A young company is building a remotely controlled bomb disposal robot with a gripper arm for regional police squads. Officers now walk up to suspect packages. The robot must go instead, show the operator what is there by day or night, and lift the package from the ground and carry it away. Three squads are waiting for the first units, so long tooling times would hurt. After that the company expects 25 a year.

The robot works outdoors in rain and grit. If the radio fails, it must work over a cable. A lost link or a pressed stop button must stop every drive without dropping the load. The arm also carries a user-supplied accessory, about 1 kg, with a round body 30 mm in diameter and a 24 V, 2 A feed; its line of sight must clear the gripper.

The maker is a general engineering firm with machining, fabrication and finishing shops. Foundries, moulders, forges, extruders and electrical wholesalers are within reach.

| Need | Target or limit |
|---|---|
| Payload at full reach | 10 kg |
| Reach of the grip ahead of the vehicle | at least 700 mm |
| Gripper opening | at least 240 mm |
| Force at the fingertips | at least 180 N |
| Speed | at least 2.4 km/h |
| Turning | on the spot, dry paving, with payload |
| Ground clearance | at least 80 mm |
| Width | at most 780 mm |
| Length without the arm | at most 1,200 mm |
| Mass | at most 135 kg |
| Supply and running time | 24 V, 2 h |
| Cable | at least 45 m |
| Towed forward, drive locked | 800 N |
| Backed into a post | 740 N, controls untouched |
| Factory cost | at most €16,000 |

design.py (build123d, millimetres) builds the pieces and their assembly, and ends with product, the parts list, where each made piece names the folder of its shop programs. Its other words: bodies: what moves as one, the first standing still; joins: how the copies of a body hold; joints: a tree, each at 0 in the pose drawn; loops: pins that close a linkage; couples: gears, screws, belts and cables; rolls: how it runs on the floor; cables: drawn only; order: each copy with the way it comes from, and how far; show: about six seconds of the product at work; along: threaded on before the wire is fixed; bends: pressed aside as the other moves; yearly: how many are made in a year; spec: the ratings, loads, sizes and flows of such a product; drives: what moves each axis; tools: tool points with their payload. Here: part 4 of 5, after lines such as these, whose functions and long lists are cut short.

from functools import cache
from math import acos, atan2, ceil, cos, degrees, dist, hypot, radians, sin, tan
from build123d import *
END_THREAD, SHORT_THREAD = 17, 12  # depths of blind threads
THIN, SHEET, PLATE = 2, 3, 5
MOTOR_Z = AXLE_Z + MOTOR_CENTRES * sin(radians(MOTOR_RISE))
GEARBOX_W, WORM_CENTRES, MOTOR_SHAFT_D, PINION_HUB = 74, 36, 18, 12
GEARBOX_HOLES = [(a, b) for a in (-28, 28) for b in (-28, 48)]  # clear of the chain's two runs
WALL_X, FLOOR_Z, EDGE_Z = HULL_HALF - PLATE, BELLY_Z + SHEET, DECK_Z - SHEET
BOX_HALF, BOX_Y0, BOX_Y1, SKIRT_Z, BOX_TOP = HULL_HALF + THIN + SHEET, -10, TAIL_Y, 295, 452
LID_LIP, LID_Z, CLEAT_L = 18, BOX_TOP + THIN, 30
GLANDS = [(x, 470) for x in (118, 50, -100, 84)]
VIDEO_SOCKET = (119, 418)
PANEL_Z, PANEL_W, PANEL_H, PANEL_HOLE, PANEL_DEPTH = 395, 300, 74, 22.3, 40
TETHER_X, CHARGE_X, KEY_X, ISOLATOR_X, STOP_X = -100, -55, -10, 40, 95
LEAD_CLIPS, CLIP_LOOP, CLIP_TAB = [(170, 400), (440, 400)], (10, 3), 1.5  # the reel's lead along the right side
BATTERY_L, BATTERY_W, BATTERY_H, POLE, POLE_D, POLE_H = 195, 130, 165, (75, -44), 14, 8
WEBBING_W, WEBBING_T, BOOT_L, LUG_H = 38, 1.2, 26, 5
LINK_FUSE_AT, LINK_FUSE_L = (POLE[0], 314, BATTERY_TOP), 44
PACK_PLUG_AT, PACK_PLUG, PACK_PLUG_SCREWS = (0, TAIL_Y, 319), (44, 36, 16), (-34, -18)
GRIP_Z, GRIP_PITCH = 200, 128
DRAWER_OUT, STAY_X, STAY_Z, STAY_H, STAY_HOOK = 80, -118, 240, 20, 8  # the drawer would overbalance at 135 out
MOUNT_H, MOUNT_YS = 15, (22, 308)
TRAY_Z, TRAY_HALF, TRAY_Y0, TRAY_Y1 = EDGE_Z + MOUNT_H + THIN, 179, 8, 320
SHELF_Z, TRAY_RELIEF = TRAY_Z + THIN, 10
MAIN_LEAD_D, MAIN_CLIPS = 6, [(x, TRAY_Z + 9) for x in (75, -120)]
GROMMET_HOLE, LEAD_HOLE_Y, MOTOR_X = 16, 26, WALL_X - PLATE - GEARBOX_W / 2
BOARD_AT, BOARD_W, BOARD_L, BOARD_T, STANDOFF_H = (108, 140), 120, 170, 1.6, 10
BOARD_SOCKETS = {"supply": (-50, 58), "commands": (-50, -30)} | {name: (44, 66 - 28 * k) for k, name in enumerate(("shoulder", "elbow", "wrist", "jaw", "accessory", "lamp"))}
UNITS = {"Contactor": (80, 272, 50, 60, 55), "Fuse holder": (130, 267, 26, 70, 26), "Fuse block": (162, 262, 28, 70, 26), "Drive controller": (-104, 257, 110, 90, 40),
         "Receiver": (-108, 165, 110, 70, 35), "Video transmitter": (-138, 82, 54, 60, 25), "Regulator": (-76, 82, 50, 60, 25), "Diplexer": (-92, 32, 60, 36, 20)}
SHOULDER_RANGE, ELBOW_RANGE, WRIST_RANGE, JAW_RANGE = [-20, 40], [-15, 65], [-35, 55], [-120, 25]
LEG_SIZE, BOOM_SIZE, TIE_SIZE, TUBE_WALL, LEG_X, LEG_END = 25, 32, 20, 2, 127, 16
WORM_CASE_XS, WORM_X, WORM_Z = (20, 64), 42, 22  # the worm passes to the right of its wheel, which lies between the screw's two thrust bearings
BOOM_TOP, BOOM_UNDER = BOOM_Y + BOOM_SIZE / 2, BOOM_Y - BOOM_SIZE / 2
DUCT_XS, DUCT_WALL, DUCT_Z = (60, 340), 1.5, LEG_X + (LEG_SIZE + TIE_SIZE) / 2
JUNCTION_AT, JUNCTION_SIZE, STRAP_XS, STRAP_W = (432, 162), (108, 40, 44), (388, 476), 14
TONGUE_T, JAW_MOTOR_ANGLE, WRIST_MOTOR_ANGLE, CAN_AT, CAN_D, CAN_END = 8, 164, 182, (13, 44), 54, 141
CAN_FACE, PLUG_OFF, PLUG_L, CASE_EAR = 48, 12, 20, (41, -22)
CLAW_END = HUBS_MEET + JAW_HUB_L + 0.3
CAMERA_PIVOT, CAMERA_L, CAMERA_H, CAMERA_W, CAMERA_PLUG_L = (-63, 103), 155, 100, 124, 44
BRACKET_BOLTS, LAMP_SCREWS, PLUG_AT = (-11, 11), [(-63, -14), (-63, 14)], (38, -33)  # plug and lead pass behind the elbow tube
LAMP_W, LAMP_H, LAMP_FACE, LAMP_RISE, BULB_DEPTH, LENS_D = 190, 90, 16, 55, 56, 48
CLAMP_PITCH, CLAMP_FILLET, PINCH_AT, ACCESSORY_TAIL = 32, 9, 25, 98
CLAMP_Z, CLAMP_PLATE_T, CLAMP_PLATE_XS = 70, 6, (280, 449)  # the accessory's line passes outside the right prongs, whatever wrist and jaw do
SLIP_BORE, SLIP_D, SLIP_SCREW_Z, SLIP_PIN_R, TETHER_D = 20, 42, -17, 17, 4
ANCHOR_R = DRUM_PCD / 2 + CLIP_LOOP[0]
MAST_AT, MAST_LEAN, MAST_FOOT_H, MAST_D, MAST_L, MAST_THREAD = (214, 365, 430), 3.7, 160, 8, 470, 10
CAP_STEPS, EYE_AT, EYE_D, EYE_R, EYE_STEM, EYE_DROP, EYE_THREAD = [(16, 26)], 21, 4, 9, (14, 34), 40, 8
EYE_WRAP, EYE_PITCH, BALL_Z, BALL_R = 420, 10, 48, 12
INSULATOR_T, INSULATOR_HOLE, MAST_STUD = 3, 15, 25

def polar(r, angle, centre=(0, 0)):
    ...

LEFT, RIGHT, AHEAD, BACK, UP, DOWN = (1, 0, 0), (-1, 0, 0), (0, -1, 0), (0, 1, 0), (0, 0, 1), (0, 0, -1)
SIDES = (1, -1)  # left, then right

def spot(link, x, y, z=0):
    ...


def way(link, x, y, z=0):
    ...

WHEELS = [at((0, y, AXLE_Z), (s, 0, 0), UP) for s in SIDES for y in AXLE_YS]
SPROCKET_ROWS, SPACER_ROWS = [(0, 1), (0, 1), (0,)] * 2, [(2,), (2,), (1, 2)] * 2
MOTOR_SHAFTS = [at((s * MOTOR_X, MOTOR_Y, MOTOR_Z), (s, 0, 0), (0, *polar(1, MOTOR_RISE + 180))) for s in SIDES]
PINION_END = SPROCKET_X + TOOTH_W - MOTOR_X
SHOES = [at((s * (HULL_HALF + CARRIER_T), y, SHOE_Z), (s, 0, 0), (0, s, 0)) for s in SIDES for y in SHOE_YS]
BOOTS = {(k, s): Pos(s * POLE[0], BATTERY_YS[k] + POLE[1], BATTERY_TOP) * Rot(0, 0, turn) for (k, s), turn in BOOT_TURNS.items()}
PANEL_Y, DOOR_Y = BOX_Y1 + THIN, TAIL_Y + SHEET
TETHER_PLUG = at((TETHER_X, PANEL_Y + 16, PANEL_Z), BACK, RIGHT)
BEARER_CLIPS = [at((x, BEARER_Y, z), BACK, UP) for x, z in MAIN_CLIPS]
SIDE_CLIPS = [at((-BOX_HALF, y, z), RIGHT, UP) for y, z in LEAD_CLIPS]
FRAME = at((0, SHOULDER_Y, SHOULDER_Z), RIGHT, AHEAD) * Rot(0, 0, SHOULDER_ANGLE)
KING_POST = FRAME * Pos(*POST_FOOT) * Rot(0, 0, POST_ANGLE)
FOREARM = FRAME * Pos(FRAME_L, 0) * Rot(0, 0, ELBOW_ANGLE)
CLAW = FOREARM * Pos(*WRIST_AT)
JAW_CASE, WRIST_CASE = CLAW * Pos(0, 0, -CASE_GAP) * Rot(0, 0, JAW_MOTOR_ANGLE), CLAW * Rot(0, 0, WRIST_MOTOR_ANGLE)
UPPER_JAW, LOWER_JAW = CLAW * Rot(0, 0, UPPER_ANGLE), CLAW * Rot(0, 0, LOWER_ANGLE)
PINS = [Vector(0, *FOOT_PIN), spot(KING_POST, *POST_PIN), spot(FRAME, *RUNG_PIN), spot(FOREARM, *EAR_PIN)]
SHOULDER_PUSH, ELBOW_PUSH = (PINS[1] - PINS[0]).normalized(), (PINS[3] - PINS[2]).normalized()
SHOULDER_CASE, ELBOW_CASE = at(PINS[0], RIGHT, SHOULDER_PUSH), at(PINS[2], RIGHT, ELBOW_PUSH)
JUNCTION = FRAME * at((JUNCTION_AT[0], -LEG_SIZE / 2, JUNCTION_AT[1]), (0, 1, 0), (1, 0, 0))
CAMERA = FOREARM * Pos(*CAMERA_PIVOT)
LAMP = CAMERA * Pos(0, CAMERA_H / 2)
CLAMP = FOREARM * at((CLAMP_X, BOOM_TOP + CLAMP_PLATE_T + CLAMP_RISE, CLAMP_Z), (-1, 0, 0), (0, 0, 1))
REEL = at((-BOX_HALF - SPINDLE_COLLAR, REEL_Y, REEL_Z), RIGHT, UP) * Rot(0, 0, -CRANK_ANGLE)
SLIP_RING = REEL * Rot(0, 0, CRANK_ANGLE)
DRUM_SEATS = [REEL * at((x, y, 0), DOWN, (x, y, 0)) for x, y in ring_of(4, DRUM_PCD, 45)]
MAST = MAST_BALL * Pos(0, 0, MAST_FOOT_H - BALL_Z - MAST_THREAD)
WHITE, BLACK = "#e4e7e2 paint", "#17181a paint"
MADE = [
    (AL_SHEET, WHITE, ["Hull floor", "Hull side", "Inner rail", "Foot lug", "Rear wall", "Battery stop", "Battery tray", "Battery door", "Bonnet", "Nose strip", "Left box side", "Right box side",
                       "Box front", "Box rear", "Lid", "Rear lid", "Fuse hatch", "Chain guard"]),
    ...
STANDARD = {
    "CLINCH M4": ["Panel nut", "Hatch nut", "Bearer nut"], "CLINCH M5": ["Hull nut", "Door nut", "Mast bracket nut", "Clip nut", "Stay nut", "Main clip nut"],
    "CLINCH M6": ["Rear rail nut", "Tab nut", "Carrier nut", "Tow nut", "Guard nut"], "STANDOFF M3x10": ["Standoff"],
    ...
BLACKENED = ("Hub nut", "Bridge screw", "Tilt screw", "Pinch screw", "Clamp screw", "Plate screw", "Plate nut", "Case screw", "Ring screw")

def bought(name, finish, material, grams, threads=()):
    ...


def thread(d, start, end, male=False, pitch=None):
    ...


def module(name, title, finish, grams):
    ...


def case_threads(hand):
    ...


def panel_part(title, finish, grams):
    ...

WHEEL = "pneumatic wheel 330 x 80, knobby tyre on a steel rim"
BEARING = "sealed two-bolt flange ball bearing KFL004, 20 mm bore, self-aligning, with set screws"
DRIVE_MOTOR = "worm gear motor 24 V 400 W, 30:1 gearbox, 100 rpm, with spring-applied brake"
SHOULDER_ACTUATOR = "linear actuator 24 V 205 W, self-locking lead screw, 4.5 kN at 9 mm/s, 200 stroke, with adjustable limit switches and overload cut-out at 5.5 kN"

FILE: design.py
ELBOW_ACTUATOR = "linear actuator 24 V 215 W, worm and self-locking lead screw, 3 kN at 14 mm/s, 200 stroke, 330 closed, with adjustable limit switches and overload cut-out at 4.5 kN"
SLIP_RING_UNIT = "sealed through-bore slip ring 20 x 42, 4 ways, 12 V 2 A, rated for video"
JAW_MOTOR, WRIST_MOTOR = (f"worm and spur gear motor 24 V 45 W, 900:1 gearbox, 35 N m, {hand}-hand, with limit switches and overload cut-out" for hand in ("left", "right"))
LAMP_UNIT, CAMERA_UNIT, MAST_MOUNT = "halogen flood lamp 24 V 55 W", "weatherproof video camera 12 V 6 W", "aerial ball mount with barrel spring"
BOUGHT = {
    "Tyre": bought(WHEEL, "black rubber", "rubber", 1500),
    "Rim": bought(WHEEL, "#d5dfe0 paint", "steel", 800),
    "Flange bearing": bought(BEARING, "zinc", "zinc", 110),
    "Bearing nut": bought("flange lock nut DIN 6926 M8", "zinc steel", "steel", 8, [thread(8, (0, 0, 0), (0, 0, 9.4))]),
    "Bearing ring": bought(BEARING, "steel", "steel", 55),
    "Wheel bearing outer ring": {"bought": "BEARING 6005"},
    "Wheel bearing inner ring": {"bought": "BEARING 6005"},
    "Lip seal": bought("rubber-cased rotary shaft seal 30 x 47 x 6", "black rubber", "rubber NBR", 10),
    "Axle end washer": bought("large washer DIN 9021 8.4 x 24 x 2", "zinc steel", "steel", 6),
    "Hub washer": bought("thick washer DIN 6340 13 x 35 x 5", "blackened steel", "steel", 32),
    "Shaft washer": bought("large washer DIN 9021 8.4 x 24 x 2", "zinc steel", "steel", 6),
    "Sprocket washer": bought("large washer DIN 440 6.6 x 22 x 2", "zinc steel", "steel", 5),
    "Reel washer": bought("large washer DIN 440 6.6 x 22 x 2", "zinc steel", "steel", 5),
    "Claw washer": bought("large washer DIN 440 6.6 x 22 x 2", "zinc steel", "steel", 5),
    "Shoe washer": bought("large washer DIN 9021 8.4 x 24 x 2", "zinc steel", "steel", 6),
    "Mast washer": bought("large washer DIN 9021 10.5 x 30 x 2.5", "zinc steel", "steel", 12),
    "Mast insulator": bought("insulating shoulder washer for M10, 32 x 3, glass-filled nylon", "black plastic", "PA6-GF30", 3),
    "Wave washer": bought("crest-to-crest wave spring washer 13 x 18, stainless, free height 7, 17 N/mm", "stainless steel", "stainless steel", 1),
    "Box spacer": bought("slotted shim for M5, 18 x 28 x 2", "aluminium", "aluminium", 2),  # 1 to 3 thick, to suit the welded hull
    "Lid spacer": bought("spacer washer 5.3 x 10 x 2", "aluminium", "aluminium", 0.3),
    "Hatch spacer": bought("spacer washer 4.3 x 8 x 2", "aluminium", "aluminium", 0.2),
    "Mount spacer": bought("spacer washer 6.4 x 18 x 2", "aluminium", "aluminium", 1.2),
    "Rail plug": bought("ribbed tube end plug 16 round", "grey plastic", "LDPE", 1),
    "Frame plug": bought("ribbed tube end plug 25 x 25", "white plastic", "LDPE", 3),
    "Axle key": bought("parallel key DIN 6885 A 6 x 6 x 40", "steel", "steel", 11),
    "Jaw key": bought("parallel key DIN 6885 B 5 x 5 x 14", "steel", "steel", 3),
    "Axle sprocket": bought("sprocket ANSI 40, 30 teeth, 20 mm bore with keyway", "blackened steel", "steel", 570),
    "Motor sprocket": bought("sprocket ANSI 40, 13 teeth, 18 mm bore with keyway", "blackened steel", "steel", 170),
    "Axle chain": bought("roller chain ANSI 40, 86 links", "blackened steel", "steel", 675),
    "Motor chain": bought("roller chain ANSI 40, 52 links", "blackened steel", "steel", 410),
    "Drive motor": bought(DRIVE_MOTOR, "dark grey paint", "aluminium", 5000,
                          [thread(6, (x, y, s * GEARBOX_W / 2), (x, y, s * (GEARBOX_W / 2 - 16))) for x, y in GEARBOX_HOLES for s in SIDES]),
    "Drive shaft": bought(DRIVE_MOTOR, "steel", "steel", 300, [thread(6, (0, 0, PINION_END - 0.2), (0, 0, PINION_END - 18.2))]),
    "Battery": bought("sealed lead-acid battery 12 V 35 Ah", "dark grey plastic", "ABS", 10500),
    "Battery runner": bought("self-adhesive nylon slide strip 25 x 2, 260 long", "white plastic", "PA6", 15),
    "Battery strap": bought("webbing strap 38 x 1000 with cam buckle", "black fabric", "fabric", 80),
    "Pole boot": bought("insulating rubber terminal boot for 10 mm2 cable", "black rubber", "rubber EPDM", 5),
    "Link fuse": bought("covered in-line fuse holder with 80 A fuse, 32 V, on an adhesive hook-and-loop pad", "red plastic", "PA6", 30),
    "Battery plug": bought("keyed touch-proof battery connector 24 V 75 A, 2 poles, panel half with M4 brass inserts", "red plastic", "PC", 45,
                           [thread(4, (x, 0, 0), (x, -9, 0)) for x in PACK_PLUG_SCREWS]),
    "Battery socket": bought("keyed touch-proof battery connector 24 V 75 A, 2 poles, cable half", "red plastic", "PC", 45),
    "Drawer handle": bought("bow handle 10 x 128, tapped M5", "aluminium", "aluminium", 38,
                            [thread(5, (s * GRIP_PITCH / 2, 0, 0), (s * GRIP_PITCH / 2, 0, SHORT_THREAD)) for s in SIDES]),
    "Rubber mount": bought("rubber vibration mount 18 x 15 with two M6 steel studs", "black rubber", "steel", 18,
                           [thread(6, (0, 0, 0), (0, 0, -10), True), thread(6, (0, 0, MOUNT_H), (0, 0, MOUNT_H + 12), True)]),
    "Gland": {"bought": "GLAND M16"},  # the first has a three-hole sealing insert, the others seal on one cable each
    "Grommet": bought("rubber grommet 11 x 16", "black rubber", "rubber", 1),
    "Contactor": module("Contactor", "contactor 24 V 80 A, normally open, 12 V coil", "black plastic", 350),
    "Fuse holder": module("Fuse holder", "fuse holder with 60 A fuse, 32 V", "red plastic", 60),
    "Fuse block": module("Fuse block", "three-way blade fuse block, 32 V, with 30 A, 15 A and 5 A fuses", "black plastic", 60),
    "Drive controller": module("Drive controller", "two-channel motor controller 24 V, 2 x 30 A, with brake outputs", "aluminium", 400),
    "Receiver": module("Receiver", "VHF radio receiver and command decoder 12 V 2 W, with tether input", "aluminium", 220),
    "Video transmitter": module("Video transmitter", "UHF video transmitter 12 V 4 W, with two 75 ohm line outputs", "aluminium", 110),
    "Diplexer": module("Diplexer", "passive VHF / UHF aerial diplexer, 50 ohm", "aluminium", 70),
    "Regulator": module("Regulator", "DC converter 24 V to 12 V 60 W", "aluminium", 120),
    "Stop button": panel_part("emergency stop switch 22 mm, 24 V 6 A, latching, two normally closed contacts", "red plastic", 60),
    "Isolator": panel_part("battery isolator switch 24 V 100 A", "red plastic", 90),
    "Key switch": panel_part("key switch 22 mm, 24 V 6 A", "chrome", 60),
    "Charge socket": panel_part("charging socket 24 V 15 A, keyed, 2 poles", "black plastic", 30),
    "Tether socket": panel_part("circular tether socket, keyed, 4 poles, 12 V", "dark grey paint", 45),
    "Barrel nut": bought("panel nut M22 x 1", "zinc steel", "steel", 12, [thread(22, (0, 0, 0), (0, 0, 6), pitch=1)]),
    "Video socket": bought("75 ohm bayonet bulkhead socket", "chrome", "brass", 25, [thread(12, (0, 0, 0), (0, 0, -16), True, 1)]),
    "Tether coil": bought("tether line 4 mm x 50 m, a command pair and a 75 ohm video coax, wound", "black rubber", "rubber", 1000),
    "Tether plug": bought("angled circular plug, keyed, 4 poles, 12 V", "dark grey paint", "PA6", 35, [thread(22, (0, 0, 0), (0, 0, -10), True, 1)]),
    "Slip ring stator": bought(SLIP_RING_UNIT, "aluminium", "aluminium", 45, [thread(4, (SLIP_D / 2, 0, SLIP_SCREW_Z), (SLIP_BORE / 2, 0, SLIP_SCREW_Z))]),
    "Slip ring rotor": bought(SLIP_RING_UNIT, "#5b4334 plastic", "PA6", 40),
    "Lead clip": bought("nylon P-clip for 4 mm cable, M5", "black plastic", "PA6", 1),
    "Main clip": bought("nylon P-clip for 6 mm cable, M5", "black plastic", "PA6", 1),
    "Mast foot": bought(MAST_MOUNT, "chrome", "steel", 180, [thread(10, (0, 0, 0), (0, 0, -MAST_STUD), True)]),
    "Mast spring": bought(MAST_MOUNT, "chrome", "steel", 280, [thread(MAST_D, (0, 0, MAST_FOOT_H - BALL_Z), (0, 0, MAST_FOOT_H - BALL_Z - SHORT_THREAD))]),
    "Shoulder actuator": bought(SHOULDER_ACTUATOR, WHITE, "aluminium", 2700),
    "Shoulder ram": bought(SHOULDER_ACTUATOR, "chrome", "steel", 600),
    "Elbow actuator": bought(ELBOW_ACTUATOR, "#c9d0d0 paint", "aluminium", 2400),
    "Elbow ram": bought(ELBOW_ACTUATOR, "chrome", "steel", 500),
    "Junction box": bought("sealed junction box 108 x 44 x 40 with terminals and two glands", WHITE, "aluminium", 190,
                           [thread(5, (x - JUNCTION_AT[0], 0, 0), (x - JUNCTION_AT[0], 0, 12)) for x in STRAP_XS]),
    "Leg tie": {**bought("cable tie 4.8 x 160", "white plastic", "PA6", 1), "flexible": True},
    "Boom tie": {**bought("cable tie 4.8 x 200", "black plastic", "PA6", 1), "flexible": True},
    "Duct grommet": bought("rubber tube end grommet 20 x 20, 12 bore", "black rubber", "rubber EPDM", 2),
    "Boom plug": bought("ribbed tube end plug 32 x 32", "black plastic", "LDPE", 5),
    "Camera": bought(CAMERA_UNIT, BLACK, "aluminium", 1700,
                     [thread(6, (0, 0, s * CAMERA_W / 2), (0, 0, s * (CAMERA_W / 2 - 12))) for s in SIDES]
                     + [thread(5, (x, CAMERA_H / 2, z), (x, CAMERA_H / 2 - 10, z)) for x, z in LAMP_SCREWS]
                     + [thread(12, (PLUG_AT[0], -CAMERA_H / 2, PLUG_AT[1]), (PLUG_AT[0], 10 - CAMERA_H / 2, PLUG_AT[1]), pitch=1)]),
    "Camera window": bought(CAMERA_UNIT, "#0b0f14 plastic", "glass", 14),
    "Camera plug": bought("keyed circular plug M12, 5 poles, 24 V 4 A, with boot", "#e8793f plastic", "PA6", 25, [thread(12, (0, 0, 0), (0, 0, -8), True, 1)]),
    "Lamp": bought(LAMP_UNIT, "chrome", "steel", 450),
    "Lamp bulb": bought(LAMP_UNIT, "clear", "glass", 10),
    "Lamp glass": bought(LAMP_UNIT, "clear", "glass", 190),
    "Lamp bead": bought(LAMP_UNIT, "black rubber", "silicone", 2),
    "Accessory": bought("arm accessory, outer envelope only", BLACK, "steel", 900),
    "Jaw motor": bought(JAW_MOTOR, BLACK, "aluminium", 1400, case_threads(-1)),
    "Jaw shaft": bought(JAW_MOTOR, "steel", "steel", 95, [thread(6, (0, 0, CLAW_END), (0, 0, CLAW_END - 16))]),
    "Wrist motor": bought(WRIST_MOTOR, BLACK, "aluminium", 1400, case_threads(1)),
    "Claw plug": bought("keyed circular plug M12, 2 poles, 24 V 12 A", "#e6dfc8 plastic", "PA6", 10, [thread(12, (0, 0, 0), (0, 0, -8), True, 1)]),
    "Wrist shaft": bought(WRIST_MOTOR, "steel", "steel", 95, [thread(6, (0, 0, CLAW_END), (0, 0, CLAW_END - 16))]),
}
PIECES = {name: {"folder": name.lower().replace(" ", "_"), "material": material, "finish": finish} for material, finish, names in MADE for name in names}
PIECES |= {name: {"bought": size, "finish": "blackened steel" if name in BLACKENED else "zinc steel"} for size, names in STANDARD.items() for name in names} | BOUGHT
PIECES["Mast"]["threads"] = [thread(MAST_D, (0, 0, z), (0, 0, z + SHORT_THREAD), True) for z in (0, MAST_L - SHORT_THREAD)]
PIECES["Mast cap"]["threads"] = [thread(MAST_D, (0, 0, 0), (0, 0, SHORT_THREAD)), thread(EYE_D, (-8, 0, EYE_AT), (8, 0, EYE_AT))]
PIECES["Tether eye"]["threads"] = [thread(EYE_D, (0, 0, 0), (EYE_THREAD, 0, 0), True)]
PIECES["Tether socket"]["threads"].append(thread(22, (0, 0, 16), (0, 0, 4), pitch=1))


def some(name, count, lot=0):
    """The names of so many copies; lot picks the next such run."""
    return [f"{name}-{lot * count + k + 1}" for k in range(count)]


def row_copies(name, rows, wheel):
    first = sum(len(r) for r in rows[:wheel])
    return [f"{name}-{first + k + 1}" for k in range(len(rows[wheel]))]


def wheel_body(k):
    single = [f"{name}-{k + 1}" for name in ("Axle", "Bearing ring", "Wheel bearing inner ring", "Axle end washer", "Axle end bolt", "Wheel hub", "Hub washer", "Hub nut", "Rim", "Tyre")]
    return single + some("Axle key", 2, k) + some("Wheel bolt", 4, k) + row_copies("Axle sprocket", SPROCKET_ROWS, k) + row_copies("Axle spacer", SPACER_ROWS, k)


def joined(how, copies, *others):
    return [[a, b, how] for a in copies for b in others]


def put(copies, side=UP, travel=60):
    return {"put": [copies] if isinstance(copies, str) else copies, "from": list(side), "travel": travel}


def group(name, first, *steps):
    return {"group": name, "steps": [{"put": [first] if isinstance(first, str) else first}, *steps]}


def hinge(name, on, moves, point, axis=RIGHT, **more):
    return {"name": name, "type": "hinge", "on": on, "moves": moves, "at": list(point), "axis": list(axis), **more}


def stroke(pivot, foot, pin, angles):
    """Where an actuator's two limit switches are set: at the ends of its joint's range, to the next millimetre."""
    low, high = ((spot(Pos(pivot) * Rot(-angle, 0, 0), *(pin - pivot)) - foot).length - (pin - foot).length for angle in angles)
    return [-ceil(-low), ceil(high)]


def axle_steps(k):
    """The flange bearing floats on its bolts until the axle is in. A setting sleeve in the seal's seat then holds the axle true to the boss's bore while the nuts are drawn to 20 N m on bare faces."""
    out, inward, n = (LEFT, RIGHT)[k // 3], (RIGHT, LEFT)[k // 3], k + 1
    return [{"put": [f"Flange bearing-{n}", f"Bearing ring-{n}"], "path": [[6 * out[0], 0, 0], [0, 0, 220]]},
            put(some("Bearing bolt", 2, k), inward, 30),
            group(f"axle {n}", f"Axle-{n}", put([f"Wheel bearing outer ring-{n}", f"Wheel bearing inner ring-{n}"], inward, 95)),
            put(f"@axle {n}", out, 100), put(some("Bearing nut", 2, k), out, 15),
            put(f"Lip seal-{n}", out, 150), put(f"Axle end washer-{n}", inward, 20), put(f"Axle end bolt-{n}", inward, 25), put(some("Axle key", 2, k), UP, 20),
            *[put(copy, out, 150) for copy in row_copies("Axle sprocket", SPROCKET_ROWS, k) + row_copies("Axle spacer", SPACER_ROWS, k)],
            put(f"Wheel hub-{n}", out, 90), put(f"Hub washer-{n}", out), put(f"Hub nut-{n}", out)]


def shoe_steps(n, out, inward):
    return [group(f"tensioner {n}", f"Shoe carrier-{n}", put(f"Shoe screw-{n}", inward, 75), *[put(f"{name}-{n}", out, 70) for name in ("Shoe sleeve", "Chain shoe", "Shoe washer", "Shoe nut")]),
            put(f"@tensioner {n}", UP, 180)]


def drive_steps(k):
    """The tower holds by friction: it and its washers bear on bare faces, and its bolts are drawn to 25 N m."""
    out, inward, n = (LEFT, RIGHT)[k], (RIGHT, LEFT)[k], k + 1
    return [put(f"Shoulder tower-{n}", UP, 120), put(some("Tower washer", 4, k), out), put(some("Tower bolt", 4, k), out), put(some("Tower nut", 4, k), inward, 25),
            *shoe_steps(2 * n - 1, out, inward), *shoe_steps(2 * n, out, inward), put(some("Carrier washer", 4, k), out), put(some("Carrier bolt", 4, k), out),
            put(f"Motor plate-{n}", inward, 30), {"put": [f"Drive motor-{n}", f"Drive shaft-{n}"], "path": [[60 * inward[0], 0, 0], [0, 0, 150]]},
            put(some("Motor washer", 4, k), out), put(some("Motor screw", 4, k), out),
            put(f"Motor sprocket-{n}", out), put(f"Sprocket washer-{n}", out), put(f"Sprocket screw-{n}", out),
            *[{"put": [chain], "in_place": "wound"} for chain in (f"Motor chain-{n}", *some("Axle chain", 2, k))]]


def pair(name, travel=60, lot=0):
    """A left and a right copy, each from its own side."""
    return [put(copy, side, travel) for copy, side in zip(some(name, 2, lot), (LEFT, RIGHT))]


WHEEL_NAMES = [f"{side} {place}" for side in ("left", "right") for place in ("drive", "middle", "rear")]
FRAME_UP, FRAME_OUT, BOOM_UP, BOOM_OUT = way(FRAME, 0, 1), way(FRAME, 1, 0), way(FOREARM, 0, 1), way(FOREARM, 1, 0)
BOX_SIDES, PANEL_PARTS = ("Left box side-1", "Right box side-1"), [f"{name}-1" for name in ("Stop button", "Isolator", "Key switch", "Charge socket", "Tether socket")]

BODIES = {
    "hull": ["Hull floor-1"],
    **{f"{name} wheel": wheel_body(k) for k, name in enumerate(WHEEL_NAMES)},
    **{f"{side} pinion": [f"{name}-{n}" for name in ("Drive shaft", "Motor sprocket", "Sprocket washer", "Sprocket screw")] for n, side in ((1, "left"), (2, "right"))},
    **{f"chain roller {k + 1}": [copy] for k, copy in enumerate(some("Chain shoe", len(SHOES)))},
    "frame": ["Shoulder tube-1", *some("Shoulder boss", 2), *some("Pivot bush", 2), *some("Frame leg", 2), "Frame rung-1", "King post-1", "Frame tie-1", "Cable duct-1", *some("Post lug", 2),
              *some("Duct grommet", 2), *some("Frame plug", 3), *some("Rung lug", 2), *some("Junction strap", 2), "Junction box-1", *some("Junction screw", 2), *some("Leg tie", 4), "Elbow shaft-1", *some("Shaft washer", 2, 1),
              *some("Shaft bolt", 2, 1), "Short pin-2", "Short pin-3", "Pin clip-2", "Pin clip-3"],
    "forearm": ["Boom-1", *some("Boom sleeve", 4), "Elbow tube-1", *some("Pivot bush", 2, 1), *some("Boom saddle", 2), *some("Boom ear", 2), *some("Boom brace", 2), "Boom cap-1", "Claw tongue-1", "Boom plug-1",
                *some("Boom tie", 3), "Long pin-1", "Pin clip-4", "Camera bracket-1", *some("Bracket screw", 2), *some("Bracket nut", 2), "Camera-1", "Camera window-1",
                *some("Tilt screw", 2), "Camera plug-1", "Lamp-1", "Lamp bulb-1", "Lamp glass-1", "Lamp bead-1", *some("Lamp screw", 2), "Accessory clamp-1", *some("Clamp screw", 2), *some("Pinch screw", 2),
                "Accessory-1", "Clamp plate-1", *some("Plate screw", 2), *some("Plate nut", 2), "Boom loop-1", "Wrist bush-1", "Wrist motor-1", *some("Can screw", 3, 1), "Gear case screw-2", "Claw plug-2", *some("Case screw", 4)],
    "lower jaw": ["Wrist shaft-1", "Jaw key-2", *some("Lower prong", 2), "Keyed hub-2", *some("Prong screw", 4, 2), "Lower bridge-1", *some("Bridge screw", 2, 1),
                  "Claw washer-2", "Claw screw-2", "Jaw motor-1", *some("Can screw", 3), "Gear case screw-1", "Claw plug-1", "Case ring-1", *some("Ring screw", 4)],
    "upper jaw": ["Jaw shaft-1", "Jaw key-1", *some("Upper prong", 2), "Keyed hub-1", "Running hub-1", *some("Prong screw", 8), "Upper bridge-1", *some("Bridge screw", 2),
                  "Claw washer-1", "Claw screw-1"],
    "shoulder case": ["Shoulder actuator-1"], "shoulder ram": ["Shoulder ram-1"], "elbow case": ["Elbow actuator-1"], "elbow ram": ["Elbow ram-1"],
    "reel": [*some("Reel disc", 2), "Reel drum-1", "Tether coil-1", *some("Drum screw", 4), *some("Drum nut", 4), "Reel handle-1", "Handle screw-1", "Slip ring rotor-1", "Lead clip-3"],
}

JOINS = [
    # TIG welds of the hull, the deck box, the battery drawer and the tray
    *joined("weld", [*some("Hull side", 2), *some("Inner rail", 2), *some("Cross member", 2), "Nose bar-1", "Rear wall-1", *some("Battery stop", 2)], "Hull floor-1"),
    *joined("weld", some("Axle boss", 3), "Hull side-1"), *joined("weld", some("Axle boss", 3, 1), "Hull side-2"),
    *[[a, b, "weld"] for a, b in zip(some("Battery stop", 2) + some("Box seat", 2), [*some("Inner rail", 2), *BOX_SIDES])],
    ["Battery tray-1", "Battery door-1", "weld"], *joined("weld", some("Splash guard", 2), "Electronics tray-1"),
    *joined("weld", [*some("Cross member", 2), "Nose bar-1", "Rear wall-1"], *some("Hull side", 2), *some("Inner rail", 2)),
    *joined("weld", some("Foot lug", 2), "Cross member-2", "Hull floor-1"), ["Ledge-1", "Hull side-1", "weld"], ["Ledge-2", "Hull side-2", "weld"],
    *joined("weld", BOX_SIDES, "Box front-1", "Box rear-1"), *joined("weld", some("Lid cleat", 2), "Box front-1"), *joined("weld", some("Lid cleat", 2, 1), "Box rear-1"),
    *joined("weld", BOX_SIDES, "Lid bar-1"), *joined("weld", [BOX_SIDES[1], "Box front-1"], "Reel cleat-1"),
    # MIG welds of the rails, the frame and the forearm
    *joined("weld", some("Rail tab", 2), "Rear rail-1"), *joined("weld", some("Rail tab", 2, 1), "Front rail-1"),
    *joined("weld", [*some("Shoulder boss", 2), *some("Frame leg", 2), "King post-1"], "Shoulder tube-1"),
    *joined("weld", [*some("Frame leg", 2), *some("Rung lug", 2), "Frame tie-1"], "Frame rung-1"),
    *joined("weld", [*some("Post lug", 2), "Frame tie-1"], "King post-1"), *joined("weld", [*some("Junction strap", 2), "Cable duct-1"], "Frame leg-2"),
    *joined("weld", [*some("Boom saddle", 2), *some("Boom brace", 2)], "Boom-1", "Elbow tube-1"), *joined("weld", [*some("Boom ear", 2), *some("Boom sleeve", 4), "Boom cap-1", "Boom loop-1"], "Boom-1"),
    ["Claw tongue-1", "Boom cap-1", "weld"],
    # Pressed in
    *joined("press", some("Hull nut", 3) + some("Carrier nut", 4) + some("Guard nut", 4), "Hull side-1"),
    *joined("press", some("Hull nut", 3, 1) + some("Carrier nut", 4, 1) + some("Guard nut", 4, 1), "Hull side-2"),
    *[[f"{a}-{n}", f"{b}-{n}", "press"] for n in range(1, 7) for a, b in (("Lip seal", "Axle boss"), ("Wheel bearing outer ring", "Axle boss"), ("Wheel bearing inner ring", "Axle"))],
    *joined("press", some("Pole boot", 2), "Battery-1"), *joined("press", some("Pole boot", 2, 1), "Battery-2"), ["Battery socket-1", "Battery plug-1", "press"], ["Tow nut-1", "Bonnet-1", "press"],
    *joined("press", some("Door nut", 4), "Rear wall-1"), *joined("press", some("Panel nut", 4) + some("Rear rail nut", 2), "Box rear-1"),
    *joined("press", some("Tab nut", 2) + some("Mast bracket nut", 2), BOX_SIDES[0]), *joined("press", some("Tab nut", 2, 1) + some("Clip nut", 2), BOX_SIDES[1]),
    *joined("press", some("Hatch nut", 6), "Lid-1"), *joined("press", some("Stay nut", 2), "Battery door-1"), *joined("press", some("Bearer nut", 2) + some("Main clip nut", 2), "Tray bearer-1"),
    *joined("press", some("Rail plug", 2), "Front rail-1"), *joined("press", some("Standoff", 6), "Electronics tray-1"), ["Wrist bush-1", "Claw tongue-1", "press"],
    ["Pivot bush-1", "Shoulder boss-1", "press"], ["Pivot bush-2", "Shoulder boss-2", "press"], *joined("press", some("Pivot bush", 2, 1), "Elbow tube-1"), ["Boom plug-1", "Boom-1", "press"],
    *joined("press", some("Duct grommet", 2), "Cable duct-1"), *[[plug, tube, "press"] for plug, tube in zip(some("Frame plug", 3), [*some("Frame leg", 2), "King post-1"])],
    # Stuck on, tied, clamped and wound
    *joined("glue", [*some("Slot kerb", 2), "Rest pad-1", "Hatch gasket-1"], "Lid-1"), *joined("glue", [*some("Tower collar", 2), "Slot dam-1"], "Rear lid-1"), ["Lid gasket-1", "Lid bar-1", "glue"],
    *joined("glue", some("Battery pad", 2), "Battery door-1"), *joined("glue", some("Battery runner", 2), "Hull floor-1"), ["Link fuse-1", "Battery-1", "glue"],
    *[[a, b, "glue"] for a, b in zip(some("Box gasket", 2) + some("Slot flap", 2), some("Hull side", 2) + some("Slot kerb", 2))],
    *joined("tie", ["Battery strap-1"], *some("Battery", 2), "Battery tray-1"),
    *joined("tie", some("Leg tie", 3), "Frame leg-1"), ["Leg tie-4", "Frame leg-2", "tie"], *joined("tie", some("Boom tie", 3), "Boom-1"),
    ["Accessory clamp-1", "Accessory-1", "clamp"], ["Tether coil-1", "Reel drum-1", "linked"],
]

# The camera's tilt, the chain rollers' carriers and the drive motors' slots are set with a spanner and then clamped, so they are no joints here
JOINTS = [
    *[hinge(name, "hull", f"{name} wheel", spot(w, 0, 0, WALL_X), LEFT) for name, w in zip(WHEEL_NAMES, WHEELS)],
    *[hinge(f"{side} motor", "hull", f"{side} pinion", m.position, LEFT) for side, m in zip(("left", "right"), MOTOR_SHAFTS)],
    *[hinge(f"chain roller {k + 1}", "hull", f"chain roller {k + 1}", shoe.position, LEFT) for k, shoe in enumerate(SHOES)],
    hinge("shoulder", "hull", "frame", FRAME.position, range=SHOULDER_RANGE),
    hinge("elbow", "frame", "forearm", FOREARM.position, range=ELBOW_RANGE),
    # The jaw's gearmotor rides on the lower jaw, so its worm keeps the grip while the wrist turns. The tips meet at -89; the prongs then pass each other and close on a thin pipe
    hinge("wrist", "forearm", "lower jaw", CLAW.position, range=WRIST_RANGE),
    hinge("jaw", "lower jaw", "upper jaw", CLAW.position, range=JAW_RANGE),
    hinge("shoulder foot", "hull", "shoulder case", PINS[0]),
    {"name": "shoulder stroke", "type": "slide", "on": "shoulder case", "moves": "shoulder ram", "at": list(PINS[1]), "axis": list(SHOULDER_PUSH),
     "range": stroke(FRAME.position, *PINS[:2], SHOULDER_RANGE)},
    hinge("elbow foot", "frame", "elbow case", PINS[2]),
    {"name": "elbow stroke", "type": "slide", "on": "elbow case", "moves": "elbow ram", "at": list(PINS[3]), "axis": list(ELBOW_PUSH),
     "range": stroke(FOREARM.position, *PINS[2:], ELBOW_RANGE)},
    hinge("reel", "hull", "reel", REEL.position, holds_by=["Wave washer-1", "Reel disc-2"]),
]

# Follower, driver, their sprockets and the chain. The chains' guards are open below and slotted behind the middle tyres: switch off at the isolator before reaching in
CHAINS = [("left motor", "left drive", "Motor sprocket-1", "Axle sprocket-1", "Motor chain-1"), ("right motor", "right drive", "Motor sprocket-2", "Axle sprocket-6", "Motor chain-2"),
          ("left middle", "left drive", "Axle sprocket-4", "Axle sprocket-2", "Axle chain-1"), ("right middle", "right drive", "Axle sprocket-9", "Axle sprocket-7", "Axle chain-3"),
          ("left rear", "left middle", "Axle sprocket-5", "Axle sprocket-3", "Axle chain-2"), ("right rear", "right middle", "Axle sprocket-10", "Axle sprocket-8", "Axle chain-4")]

# Screws and threaded rods without a lock nut go in with medium threadlocker, and each chain is closed by a connecting link
ORDER = [
    # Hull
    {"put": ["Hull floor-1"]}, put(some("Cross member", 2)), put("Foot lug-1"), put("Foot lug-2"), put("Nose bar-1"), put("Rear wall-1"), put(some("Inner rail", 2)),
    put(some("Battery stop", 2)), *pair("Hull side"), put(some("Axle boss", 3), LEFT), put(some("Axle boss", 3, 1), RIGHT), put(some("Ledge", 2)),
    put(some("Hull nut", 3) + some("Carrier nut", 4) + some("Guard nut", 4), RIGHT, 30), put(some("Hull nut", 3, 1) + some("Carrier nut", 4, 1) + some("Guard nut", 4, 1), LEFT, 30),
    put(some("Door nut", 4), AHEAD, 20),
    # Running gear
    *[step for k in range(6) for step in axle_steps(k)], *drive_steps(0), *drive_steps(1),
    # Shoulder actuator, and what carries the drawer and the tray
    put(["Shoulder actuator-1", "Shoulder ram-1"], UP, 120), put("Short pin-1", LEFT, 45), put("Pin clip-1", UP, 16),
    put(some("Battery runner", 2)), put(some("Rubber mount", 4)), put(some("Mount spacer", 2)),
    group("bearer", "Tray bearer-1", put(some("Bearer nut", 2), DOWN), put(some("Main clip nut", 2), AHEAD), put(some("Main clip", 2), BACK), put(some("Main clip screw", 2), BACK)), put("@bearer"),
    # Covers and rails
    group("bonnet", "Bonnet-1", put("Tow nut-1", BACK, 20)), put("@bonnet", AHEAD, 120),
    put(some("Bonnet screw", 4)), put("Nose strip-1", AHEAD), put(some("Strip washer", 2), AHEAD), put(some("Strip bolt", 2), AHEAD),
    group("deck box", "Box front-1", put(BOX_SIDES[0], LEFT), put(BOX_SIDES[1], RIGHT), put("Box rear-1", BACK), put([*some("Lid cleat", 4), "Lid bar-1", "Reel cleat-1"]), put(some("Box seat", 2), DOWN),
          put(some("Tab nut", 2) + some("Mast bracket nut", 2), RIGHT), put(some("Tab nut", 2, 1) + some("Clip nut", 2), LEFT), put(some("Panel nut", 4) + some("Rear rail nut", 2), AHEAD),
          put("Video socket-1", AHEAD), put("Video socket nut-1", BACK)),
    # The skirts pass the hull with 2 mm a side; the shims go in from below afterwards
    put(some("Box gasket", 2)), put("@deck box", UP, 560), *[{"put": some("Box spacer", 3, k), "path": [[0, 0, -30], [200 * s, 0, 0]]} for k, s in enumerate(SIDES)],
    put("Lid gasket-1"), put(some("Lid spacer", 4)),
    group("panel", "Rear panel-1", put(PANEL_PARTS, BACK), put(some("Barrel nut", 5), AHEAD)), put("@panel", BACK), put(some("Panel screw", 4), BACK),
    put(some("Box screw", 3), LEFT), put(some("Box screw", 3, 1), RIGHT),
    group("rear lid", "Rear lid-1", put(some("Gland", len(GLANDS))), put(some("Gland nut", len(GLANDS)), DOWN)), put("@rear lid", UP, 120), put(some("Lid screw", 4, 1)), put([*some("Tower collar", 2), "Slot dam-1"], UP, 70),
    group("front rail", "Front rail-1", put(some("Rail tab", 2, 1), DOWN), put("Rail plug-1", RIGHT), put("Rail plug-2", LEFT)),
    put("@front rail", UP, 200), put(some("Bumper bolt", 4), AHEAD), put(some("Deck bolt", 4)), put("Tow spacer-1", AHEAD), put("Tow link-1", AHEAD), put(["Tow bolt-1", "Tow screw-1"], AHEAD),
    group("rear rail", "Rear rail-1", put(some("Rail tab", 2))), put("@rear rail", BACK, 540), put(some("Tab screw", 2), LEFT), put(some("Tab screw", 2, 1), RIGHT),
    put(some("Rail spacer", 2), DOWN, 30), put(some("Rear rail bolt", 2), BACK, 75),
    *[step for k, out in enumerate((LEFT, RIGHT)) for step in (put(some("Guard spacer", 4, k), out, 80), put(f"Chain guard-{k + 1}", out, 120), put(some("Guard bolt", 4, k), out, 80))],
    *[step for k in range(6) for step in (put([f"Rim-{k + 1}", f"Tyre-{k + 1}"], (LEFT, RIGHT)[k // 3], 120), put(some("Wheel bolt", 4, k), (LEFT, RIGHT)[k // 3]))],
    # Arm
    group("frame", "Shoulder tube-1", *pair("Shoulder boss"), put(some("Frame leg", 2), FRAME_OUT), put("Frame rung-1", FRAME_UP), put("King post-1", FRAME_UP),
          put("Frame tie-1", LEFT), *pair("Post lug"), put("Rung lug-1", -FRAME_UP), put("Rung lug-2", -FRAME_UP), put(some("Junction strap", 2), -FRAME_UP), put("Cable duct-1", RIGHT),
          *pair("Pivot bush"), put("Duct grommet-1", -FRAME_OUT, 15), put("Duct grommet-2", FRAME_OUT, 15), put(some("Frame plug", 2), FRAME_OUT), put("Frame plug-3", way(KING_POST, 1, 0)),
          put("Junction box-1", FRAME_UP), put(some("Junction screw", 2), -FRAME_UP)),
    put("@frame", UP, 60), put("Shoulder shaft-1", RIGHT, 370), *pair("Shaft washer"), *pair("Shaft bolt"), put("Short pin-2", LEFT), put("Pin clip-2", UP, 20),
    group("forearm", "Boom-1", put(some("Boom sleeve", 4), BOOM_UP), put("Elbow tube-1", -BOOM_UP), *pair("Boom saddle", 120), *pair("Boom ear"), put("Boom cap-1", BOOM_OUT), put("Claw tongue-1", BOOM_OUT), *pair("Boom brace"),
          put("Boom loop-1", -BOOM_UP), put("Wrist bush-1", LEFT),
          *pair("Pivot bush", lot=1), put("Boom plug-1", -BOOM_OUT), put("Camera bracket-1", BOOM_UP), put(some("Bracket screw", 2), BOOM_UP), put(some("Bracket nut", 2), -BOOM_UP)),
    put("@forearm", UP, 100), put("Elbow shaft-1", LEFT, 290), *pair("Shaft washer", lot=1), *pair("Shaft bolt", lot=1),
    {"put": ["Elbow actuator-1", "Elbow ram-1"], "path": [[0, -20, -140], [0, -100, 0], [400, 0, 0]]}, put(["Short pin-3", "Long pin-1"], LEFT), put(["Pin clip-3", "Pin clip-4"], UP, 16),
    # Claw
    put(["Wrist motor-1", "Wrist shaft-1"], RIGHT), put(some("Can screw", 3, 1), way(WRIST_CASE, -1, 0), 15), put("Gear case screw-2", RIGHT),
    put("Claw plug-2", way(WRIST_CASE, 1, 0), 15), put(some("Case screw", 4), LEFT), put("Jaw key-2", way(LOWER_JAW, 1, 0)),
    group("lower right prong", "Lower prong-2", put("Keyed hub-2", LEFT), put(some("Prong screw", 4, 2), LEFT), put("Lower bridge-1", LEFT), put("Bridge screw-4", RIGHT)),
    put("@lower right prong", RIGHT, 90),
    group("lower left prong", ["Jaw motor-1", "Jaw shaft-1"], put(some("Can screw", 3), way(JAW_CASE, -1, 0), 15), put("Claw plug-1", way(JAW_CASE, 1, 0), 15),
          put(["Case ring-1", "Gear case screw-1"], LEFT), put("Lower prong-1", LEFT), put(some("Ring screw", 4), LEFT)),
    put("@lower left prong", LEFT), put("Bridge screw-3", LEFT),
    put("Jaw key-1", way(UPPER_JAW, 1, 0)), put("Upper prong-2", RIGHT), put("Running hub-1", RIGHT), put(some("Prong screw", 4, 1), RIGHT),
    put("Upper bridge-1", LEFT), put("Bridge screw-2", RIGHT), put("Upper prong-1", LEFT), put("Keyed hub-1", LEFT), put(some("Prong screw", 4) + ["Bridge screw-1"], LEFT),
    *pair("Claw washer"), *pair("Claw screw"),
    # Camera, lamp and accessory
    put(["Camera-1", "Camera window-1"], BOOM_UP, 120), *pair("Tilt screw"), put("Camera plug-1", -BOOM_UP, 90),
    put(["Lamp-1", "Lamp bulb-1", "Lamp glass-1", "Lamp bead-1"], BOOM_UP), put(some("Lamp screw", 2), BOOM_UP),
    group("clamp", "Clamp plate-1", put("Accessory clamp-1", BOOM_UP), put(some("Clamp screw", 2), -BOOM_UP)), put("@clamp", BOOM_UP),
    put(some("Plate screw", 2), BOOM_UP), put(some("Plate nut", 2), -BOOM_UP), put("Accessory-1", BOOM_OUT, 135), put(some("Pinch screw", 2), BOOM_UP),

    {"put": some("Leg tie", 4) + some("Boom tie", 3), "in_place": "tied"},
    # Batteries, tray and service lid go in last, as they come out first
    # The batteries are strapped down and wired on the bench; the drawer gets its stay, and is then plugged in while it stands open on it
    group("battery drawer", "Battery door-1", put("Battery tray-1", AHEAD), put(some("Stay nut", 2), AHEAD), put("Drawer handle-1", BACK), put(some("Drawer screw", 2), AHEAD), put(some("Battery pad", 2), AHEAD),
          put("Battery-2", AHEAD, 290), put("Battery-1"), {"put": ["Battery strap-1"], "in_place": "tied"}, put("Battery plug-1"), put(some("Plug screw", 2), BACK),
          put([*some("Pole boot", 4), "Link fuse-1"]), put("Battery socket-1", LEFT, 20)),
    put("@battery drawer", BACK, 300), {"put": ["Drawer stay-1"], "path": [[0, 0, STAY_HOOK], [0, 120, 0]]}, put(some("Stay screw", 2) + some("Door screw", 4), BACK),
    group("tray", "Electronics tray-1", put(some("Splash guard", 2)), put(some("Standoff", 6), DOWN), put(some("Grommet", 2)), put("Relay board-1"), put(some("Board screw", 6)),
          put([f"{name}-1" for name in UNITS]), put(some("Unit screw", 2 * len(UNITS)), DOWN)),
    {"put": ["@tray"], "path": [[0, 0, 34], [0, 28, 0], [0, 0, 76], [0, -360, 0]]}, put(some("Tray nut", 4) + some("Bearer screw", 2), UP, 120),
    group("lid", "Lid-1", put(some("Hatch nut", 6), DOWN), *pair("Slot kerb", 25), put(["Hatch gasket-1", "Rest pad-1"]), put(some("Hatch spacer", 6))),
    {"put": ["@lid"], "path": [[0, 0, 22], [0, -380, 0]]}, put(some("Lid screw", 4)), *pair("Slot flap", 15), put("Fuse hatch-1", UP, 30), put(some("Hatch screw", 6), UP, 20),
    # Reel and mast
    put("Reel bracket-1"), put(some("Reel bolt", 2)), put("Reel spindle-1", RIGHT), put("Spindle nut-1", LEFT, 25),
    put(["Slip ring stator-1", "Slip ring rotor-1"], RIGHT, 85), put("Slip ring screw-1"),
    group("reel", "Reel disc-2", put("Reel handle-1", RIGHT), put("Handle screw-1", LEFT), put("Reel drum-1", LEFT), put("Reel disc-1", LEFT), put(some("Drum screw", 4), RIGHT, 70),
          put("Lead clip-3", LEFT), put(some("Drum nut", 4), LEFT), {"put": ["Tether coil-1"], "in_place": "wound"}),
    put("@reel", RIGHT, 70), put("Wave washer-1", RIGHT), put("Reel washer-1", RIGHT), put("Reel screw-1", RIGHT),
    put("Tether plug-1", BACK), put(some("Lead clip", 2), RIGHT), put(some("Clip screw", 2), RIGHT),
    put("Mast bracket-1", LEFT), put(some("Mast bracket screw", 2), LEFT), put("Mast insulator-1"), put(["Mast foot-1", "Mast spring-1"]),
    put("Mast insulator-2", DOWN, 25), put("Mast washer-1", DOWN, 20), put("Mast nut-1", DOWN, 20),
    put("Mast-1", way(MAST, 0, 0, 1)), put("Mast cap-1", way(MAST, 0, 0, 1)), put("Tether eye-1", way(MAST, 1, 0)),
]


def terminal(name, across, end):
    """On top of a unit on the tray: so far across its front (-1) or rear (1) row."""
    x, y, _, length, height = UNITS[name]
    return Vector(x + across, y + end * (length / 2 - 8), SHELF_Z + height)


def socket(name, along=0):
    return Vector(*BOARD_AT, TRAY_Z + STANDOFF_H + BOARD_T) + Vector(*BOARD_SOCKETS[name]) + Vector(0, along)


def plugged(name):
    """Straight up out of a socket on the relay board."""
    return [socket(name) + Vector(0, 0, rise) for rise in (0, 14, 22)]


def pole(battery, side):
    """From a pole out through its boot."""
    return [spot(BOOTS[battery, side], x, 0, LUG_H) for x in (POLE_D / 2, BOOT_L - 4, BOOT_L + 2)]


def pack_lead(half, plus):
    """Out of the drawer's (-1) or the robot's (1) half of the battery connector."""
    return [Vector(PACK_PLUG_AT) + Vector(half * (PACK_PLUG[0] + out), -PACK_PLUG[1] / 2 + (-8 if plus else 8)) for out in (0, 4)]


def clipped(k):
    """A battery lead's run toward +x through its clip on the bearer."""
    return [spot(BEARER_CLIPS[k], CLIP_LOOP[0], y, MAIN_LEAD_D / 2 + 1) for y in (-14, -6, 6, 14)]


def behind(x, rise=0):
    return Vector(x, PANEL_Y - PANEL_DEPTH, PANEL_Z + rise)


def on(body, link, *points):
    return [(body, spot(link, *p)) for p in points]


def tied(x0, x1, y, z):
    """A straight run along a link."""
    return [(x, y, z) for x in (x0, x0 + 8, x1 - 8, x1)]


def inboard(*points):
    return [("hull", Vector(p)) for p in points]


def cable(d, points, leaves=UP, arrives=DOWN, finish="black rubber"):
    """A cable through points, running smoothly from each to the next."""
    runs = [(b[1] - a[1]) / (b[1] - a[1]).length ** 2 for a, b in zip(points, points[1:])]
    ways = [Vector(leaves), *[(a + b).normalized() for a, b in zip(runs, runs[1:])], Vector(arrives)]
    return {"d": d, "finish": finish, "through": [[body, list(p), list(w)] for (body, p), w in zip(points, ways)]}


def arch(d, start, end, *between, **words):
    """A lead from one upright terminal to another."""
    return cable(d, inboard(start, *(between or [(start + end) / 2 + Vector(0, 0, 16 + abs(start.Z - end.Z) / 2)]), end), **words)


def laid(d, points, **words):
    """A cable that leaves and arrives along its first and last run."""
    return cable(d, points, (points[1][1] - points[0][1]).normalized(), (points[-1][1] - points[-2][1]).normalized(), **words)


def through_gland(k, hole=None):
    """Up through a gland's middle, or through the hole of its insert that lies at this angle."""
    x, y = GLANDS[k] if hole is None else polar(2.6, hole, GLANDS[k])
    return inboard((x, y - 40, 405), (x, y, 438), (x, y, 446), (x, y, LID_Z + 22), (x, y, LID_Z + 30))


RED = "red plastic"
ON_LEG, ON_BOOM = LEG_SIZE / 2 + 3.6, BOOM_TOP + 3.4
CLAW_PLUG = (CAN_END + PLUG_L, CAN_AT[0] + PLUG_OFF)
ON_PLATE, BOX_GLAND = ON_BOOM + CLAMP_PLATE_T, JUNCTION_SIZE[1] + 18
FUSE_ENDS = [Vector(LINK_FUSE_AT) + Vector(0, s * LINK_FUSE_L / 2, LUG_H) for s in (-1, 1)]

# Each lead ends in a keyed plug or a ring lug, of which those outside the hull and the battery's are drawn, and a lead between two units has all the cores that they need
# Rails
#   24 V battery   two 12 V 35 Ah in series with an 80 A fuse in their link, drawer connector, 60 A fuse, isolator, 10 mm2; the charge socket hangs ahead of the isolator, on the block's 15 A fuse
#   24 V switched  through the 80 A contactor, whose 12 V coil hangs on the stop button and the receiver's link contact in series;
#                  feeds the drive controller, and the relay board (26 A with every load on) through the block's 30 A fuse and 4 mm2
#   12 V, 5 A      regulator, behind the isolator and the block's 5 A fuse: receiver, video transmitter, camera, contactor coil
# Loads
#   left and right drive motor, 21 A, 30 A peak, and their 0.5 A brakes: drive controller, one four-core cable each through the tray's grommets
#   shoulder actuator, 40.5 W at 20%: 8.5 A, 10.5 A at its cut-out: 15 A fuse, 16 A relays K1 and K2 with freewheel diodes, 2 x 1.5 mm2 down the tray's slot
#   elbow actuator, 42 W at 20%: 9 A, 13.5 A at its cut-out: K3 and K4 likewise, second gland and left leg
#   wrist and jaw motors, 2 A, 4 A peak: 5 A fuses, K5 to K8 likewise, first gland, left leg, elbow loop and boom; the jaw's cable crosses the wrist in a loop
#   lamp, 2.3 A: 4 A fuse, K11, fourth gland, left leg and elbow loop; its pair joins the camera's cable at the transmitter's plug and doesn't pass through the transmitter
#   camera's plug, IEC 61076-2-101: 1 lamp +24 V, 2 camera +12 V, 3 lamp return, 4 video, 5 camera return and screen
#   camera: video transmitter. Its UHF output goes through the diplexer to the mast, one line output to the tether's coax, the other to the monitor socket in front
#   commands: receiver, from the mast through the diplexer's VHF side, or from the tether's pair
#   mast: insulated from its bracket; the aerial lead's core goes to the foot, its screen to the bracket
#   tether: inner end clipped to the reel, slip ring, lead along the right side, plug, tether socket
#   accessory, 2 A: from the switched rail only, by a 3 A fuse, arming relay K9, output relay K10, the stop button's second contact, key switch, third gland, duct and junction box
#   stop button: one contact in the contactor's coil, the other in the accessory's line; a lost link drops the contactor, and so that line too
CABLES = [
    # Battery circuit
    laid(6, inboard(*pole(0, 1), FUSE_ENDS[0]), finish=RED),
    laid(6, inboard(FUSE_ENDS[1], FUSE_ENDS[1] + Vector(0, 3), (52, 360, 312), (-14, 361, 312), *pole(1, -1)[::-1]), finish=RED),
    laid(6, inboard(*pole(1, 1), (-20, 402, 312), (-62, 424, 315), (-71, 452, 318), *pack_lead(-1, True)[::-1]), finish=RED),
    laid(6, inboard(*pole(0, -1), (-91, 345, 312), (-92, 400, 314), (-86, 462, 318), *pack_lead(-1, False)[::-1])),
    # The robot's two leads are clipped to the bearer and hang in bows, which are still slack when the drawer meets its stop
    cable(MAIN_LEAD_D, inboard(*pack_lead(1, True), (72, 456, 326), (60, 422, 334), (0, 404, 336), (-44, 380, 344), (-24, 344, 360), *clipped(0), (116, 342, 381), (128, 322, 398),
                               terminal("Fuse holder", 0, 1)), leaves=LEFT, finish=RED),
    cable(MAIN_LEAD_D, inboard(*pack_lead(1, False), (90, 466, 324), (84, 428, 346), (20, 420, 350), (-90, 412, 350), (-150, 386, 354), (-156, 350, 362), *clipped(1), (-82, 346, 388), (-83, 320, 414),
                               terminal("Drive controller", 14, 1)), leaves=LEFT),
    cable(6, inboard(terminal("Fuse holder", -3, -1), (122, 276, 406), (110, 360, 420), (50, 425, 397), behind(ISOLATOR_X + 5)), arrives=BACK, finish=RED),
    cable(6, inboard(behind(ISOLATOR_X - 5), (42, 400, 402), (82, 326, 430), terminal("Contactor", 12, 1)), leaves=AHEAD, finish=RED),
    arch(6, terminal("Contactor", -12, -1), terminal("Drive controller", 34, 1), (62, 285, 434), (46, 360, 432), (-5, 392, 426), (-60, 340, 420), finish=RED),
    arch(4, terminal("Contactor", 12, -1), terminal("Fuse block", -6, 1), (108, 262, 424), (146, 285, 408), finish=RED),
    arch(4, terminal("Fuse block", -6, -1), socket("supply", 3.6), (142, 232, 398), (76, 210, 398), finish=RED),
    arch(4, terminal("Drive controller", 44, -1), socket("supply", -3.6), (-56, 190, 418), (-48, 60, 416), (0, 20, 412), (52, 62, 405), (58, 166, 398)),
    arch(4, terminal("Contactor", 17, 1), terminal("Fuse block", 0, 1), (114, 296, 424), (154, 289, 410), finish=RED),
    arch(3, terminal("Fuse block", 0, -1), terminal("Regulator", 12, 1), (154, 214, 412), (60, 62, 424), (0, 26, 420), (-52, 70, 404), finish=RED),
    arch(3, terminal("Drive controller", 36, -1), terminal("Regulator", 4, 1), (-69, 200, 408), (-71, 130, 402)),
    cable(3, inboard(behind(CHARGE_X + 4), (-30, 410, 386), (100, 352, 400), (158, 302, 400), terminal("Fuse block", 6, 1)), leaves=AHEAD, finish=RED),
    arch(4, terminal("Fuse holder", 5, -1), terminal("Fuse block", 6, -1), finish=RED),
    cable(3, inboard(behind(CHARGE_X - 4), (-68, 390, 400), (-78, 320, 406), terminal("Drive controller", 24, 1)), leaves=AHEAD),
    # Stop circuit
    cable(3, inboard(terminal("Receiver", 42, 1), (-62, 222, 414), (-40, 380, 416), (84, 420, 398), behind(STOP_X + 4, 4)), arrives=BACK, finish=RED),
    cable(3, inboard(behind(STOP_X - 4, 4), (88, 400, 398), (82, 322, 422), terminal("Contactor", 0, 1)), leaves=AHEAD, finish=RED),
    arch(3, terminal("Contactor", 0, -1), terminal("Regulator", 10, -1), (76, 228, 422), (54, 60, 412), (0, 18, 404), (-56, 44, 392)),
    # Drive motors with their brakes
    arch(8, terminal("Drive controller", -40, -1), Vector(-MOTOR_X, LEAD_HOLE_Y, MOTOR_Z + WORM_CENTRES + 38), (-150, 185, 424), (-142, 70, 412), (-MOTOR_X, LEAD_HOLE_Y, 356), (-MOTOR_X, LEAD_HOLE_Y, 340)),
    arch(8, terminal("Drive controller", 16, -1), Vector(MOTOR_X, LEAD_HOLE_Y, MOTOR_Z + WORM_CENTRES + 38), (-86, 185, 426), (-68, 66, 428), (0, 26, 430), (100, 28, 402), (MOTOR_X, LEAD_HOLE_Y, 356), (MOTOR_X, LEAD_HOLE_Y, 340)),
    # 12 V, commands and video
    arch(4, terminal("Regulator", -6, 1), terminal("Receiver", 10, -1)),
    arch(4, terminal("Regulator", -10, -1), terminal("Video transmitter", 10, -1)),
    arch(4, terminal("Receiver", 0, 1), terminal("Drive controller", -24, -1)),
    arch(6, terminal("Receiver", 42, -1), socket("commands"), (-58, 108, 412), (-42, 52, 404), (0, 30, 396), (50, 64, 390)),
    cable(4, inboard(behind(TETHER_X + 4), (-112, 380, 408), (-130, 228, 416), terminal("Receiver", -24, 1)), leaves=AHEAD),
    cable(3, inboard(behind(TETHER_X - 4), (-130, 400, 398), (-166, 310, 400), (-168, 150, 400), (-160, 116, 392), terminal("Video transmitter", -18, 1)), leaves=AHEAD),
    arch(3, terminal("Video transmitter", -1, -1), terminal("Diplexer", -18, 1)),
    arch(3, terminal("Receiver", 0, -1), terminal("Diplexer", -8, 1), (-107, 120, 396), (-103, 58, 386)),
    cable(4, inboard(terminal("Video transmitter", -12, -1), (-120, 48, 402), (60, 40, 418), (106, 32, 418), (VIDEO_SOCKET[0], BOX_Y0 + 16, VIDEO_SOCKET[1])), arrives=AHEAD),
    cable(3, inboard(terminal("Diplexer", 0, -1), (-96, 22, 410), (-112, 64, 436), (-124, 225, 432), (-90, 390, 432), (70, 405, 412)) + through_gland(0, 0)
          + inboard((150, 472, 502), (200, 460, 478), (216, 410, 452), (MAST_AT[0], MAST_AT[1] + 11, 448)), arrives=AHEAD),
    # Tether: from the coil to the slip ring, and from the slip ring to the plug
    laid(TETHER_D, on("reel", REEL, (-3, ANCHOR_R, SHEET + 1), (3, ANCHOR_R, 0)) + on("reel", DRUM_SEATS[0], *[(CLIP_LOOP[0], y, CLIP_LOOP[1]) for y in (-8, -4, 4, 8)])
         + on("reel", REEL, (*polar(36, 2), -6), (*polar(25, -18), -8), (*polar(SLIP_D / 2, -24), -8))),
    laid(TETHER_D, on("hull", SLIP_RING, (0, SLIP_D / 2, SLIP_SCREW_Z), (0, SLIP_D / 2 + 6, SLIP_SCREW_Z), (-40, 75, SLIP_SCREW_Z))
         + [point for clip in SIDE_CLIPS for point in on("hull", clip, *[(CLIP_LOOP[0], y, CLIP_LOOP[1]) for y in (-14, -6, 6, 14)])]
         + inboard((-196, 496, 404), (-172, 527, 397)) + on("hull", TETHER_PLUG, (38, 0, 12), (32, 0, 12))),
    # Shoulder and elbow actuators: the shoulder's lead drops through a front corner of the tray's slot, clear of the motor's swing, and hangs in a drip loop under the gear case
    cable(6.4, inboard(*plugged("shoulder"), (134, 188, 402), (72, 130, 390), (38, 92, 380), (33, 62, 348), (40, 44, 320))
          + on("shoulder case", SHOULDER_CASE, (-12, -68, -30), (24, -36, -12)), arrives=SHOULDER_PUSH),
    cable(6.4, inboard(*plugged("elbow"), (148, 203, 402), (112, 340, 412)) + through_gland(1)
          + on("frame", FRAME, (20, 62, -70), (76, ON_LEG + 9, -114), *tied(112, 346, ON_LEG, -120.3), (378, 22, -104), (386, 20, -72))
          + on("elbow case", ELBOW_CASE, (-8, 12, -58), (24, 0, -58), (WORM_X, 0, -38), (WORM_X, 0, -29)), arrives=RIGHT),
    # Claw motors: a loop hangs under the elbow, and one behind the wrist
    cable(3.4, inboard(*plugged("jaw"), (156, 148, 408), (136, 340, 418)) + through_gland(0, 120)
          + on("frame", FRAME, (20, 60, -108), (76, ON_LEG + 9, -131), *tied(112, 514, ON_LEG, -135), (548, 21, -116), (586, -24, -104), (621, -93, -98))
          + on("forearm", FOREARM, (78, -130, -80), (92, -72, -58), (112, -10, -42), (150, 52, -26), *tied(216, 238, ON_BOOM, -6), *tied(268, 462, ON_PLATE, -13),
               *tied(508, 684, ON_BOOM, -6), (720, 48, -19), (746, 12, -24), (730, -20, -28), (695, -52, -34), (670, -44, -38), (673, -22, -42), (714, 6, -44))
          + on("lower jaw", JAW_CASE, (*CLAW_PLUG, -CAN_AT[1])), arrives=way(JAW_CASE, -1, 0)),
    cable(3.4, inboard(*plugged("wrist"), (154, 176, 405), (130, 340, 414)) + through_gland(0, 240)
          + on("frame", FRAME, (20, 60, -104), (76, ON_LEG + 9, -127), *tied(112, 514, ON_LEG, -131), (546, 21, -112), (584, -24, -100), (622, -88, -94))
          + on("forearm", FOREARM, (72, -128, -76), (84, -72, -54), (104, -10, -38), (144, 56, -22), *tied(216, 238, ON_BOOM, -1), *tied(268, 462, ON_PLATE, -9),
               *tied(508, 684, ON_BOOM, 5), (704, 48, 22), (726, 10, 40))
          + on("forearm", WRIST_CASE, (*CLAW_PLUG, CAN_AT[1])), arrives=way(WRIST_CASE, -1, 0)),
    # Camera and lamp
    arch(4, socket("lamp"), terminal("Video transmitter", 12, 1), *plugged("lamp")[1:], (126, 60, 400), (0, 34, 404), (-100, 84, 402)),
    cable(5, inboard(terminal("Video transmitter", -10, 1), (-158, 140, 408), (-140, 350, 428), (0, 402, 412)) + through_gland(3)
          + on("frame", FRAME, (20, 66, -76), (76, ON_LEG + 10, -120), *tied(112, 514, ON_LEG, -126.3), (545, 21, -106), (585, 0, -94), (640, 6, -94))
          + on("forearm", FOREARM, (-34, -62, -62)) + on("forearm", CAMERA, *[(PLUG_AT[0], -CAMERA_H / 2 - CAMERA_PLUG_L - out, PLUG_AT[1]) for out in (24, 12, 0)]), arrives=BOOM_UP),
    cable(4, on("forearm", CAMERA, (-55, -20, -CAMERA_W / 2 - 10), (-36, -16, -88), (21, -5, -80), (39, 22, -70), (0, 40, -68), (-60, 56, -64), (-76, 90, -24))
          + on("forearm", LAMP, (LAMP_FACE - 62, LAMP_RISE, 0)), leaves=LEFT, arrives=BOOM_OUT),
    # Accessory line
    cable(4, inboard(*plugged("accessory"), (166, 124, 414), (170, 320, 420), (130, 404, 394), behind(STOP_X + 4, -4)), arrives=BACK),
    cable(4, inboard(behind(STOP_X - 4, -4), (76, 434, 380), (4, 434, 380), behind(KEY_X - 4)), leaves=AHEAD, arrives=BACK),
    cable(5, inboard(behind(KEY_X + 4), (-22, 420, 392), (-72, 408, 396)) + through_gland(2)
          + on("frame", FRAME, (-20, 56, 116), (22, 34, 142), *tied(50, 348, 0, DUCT_Z), (362, 15, 149), (359, 51, 153), (376, 62, 161))
          + on("frame", JUNCTION, (-38, 0, BOX_GLAND)), leaves=AHEAD, arrives=-FRAME_UP),
    cable(4, on("frame", JUNCTION, (38, 0, BOX_GLAND)) + on("frame", FRAME, (484, 55, 156), (503, 34, 136), *tied(526, 554, ON_LEG, LEG_X), (578, 42, 104), (560, 36, 62), (640, 0, 46))
          + on("forearm", FOREARM, (26, -40, 36), (66, 0, 44), (92, 50, 56), (128, 82, CLAMP_Z))
          + on("forearm", CLAMP, (0, 0, ACCESSORY_TAIL)), leaves=FRAME_UP, arrives=BOOM_OUT),
]
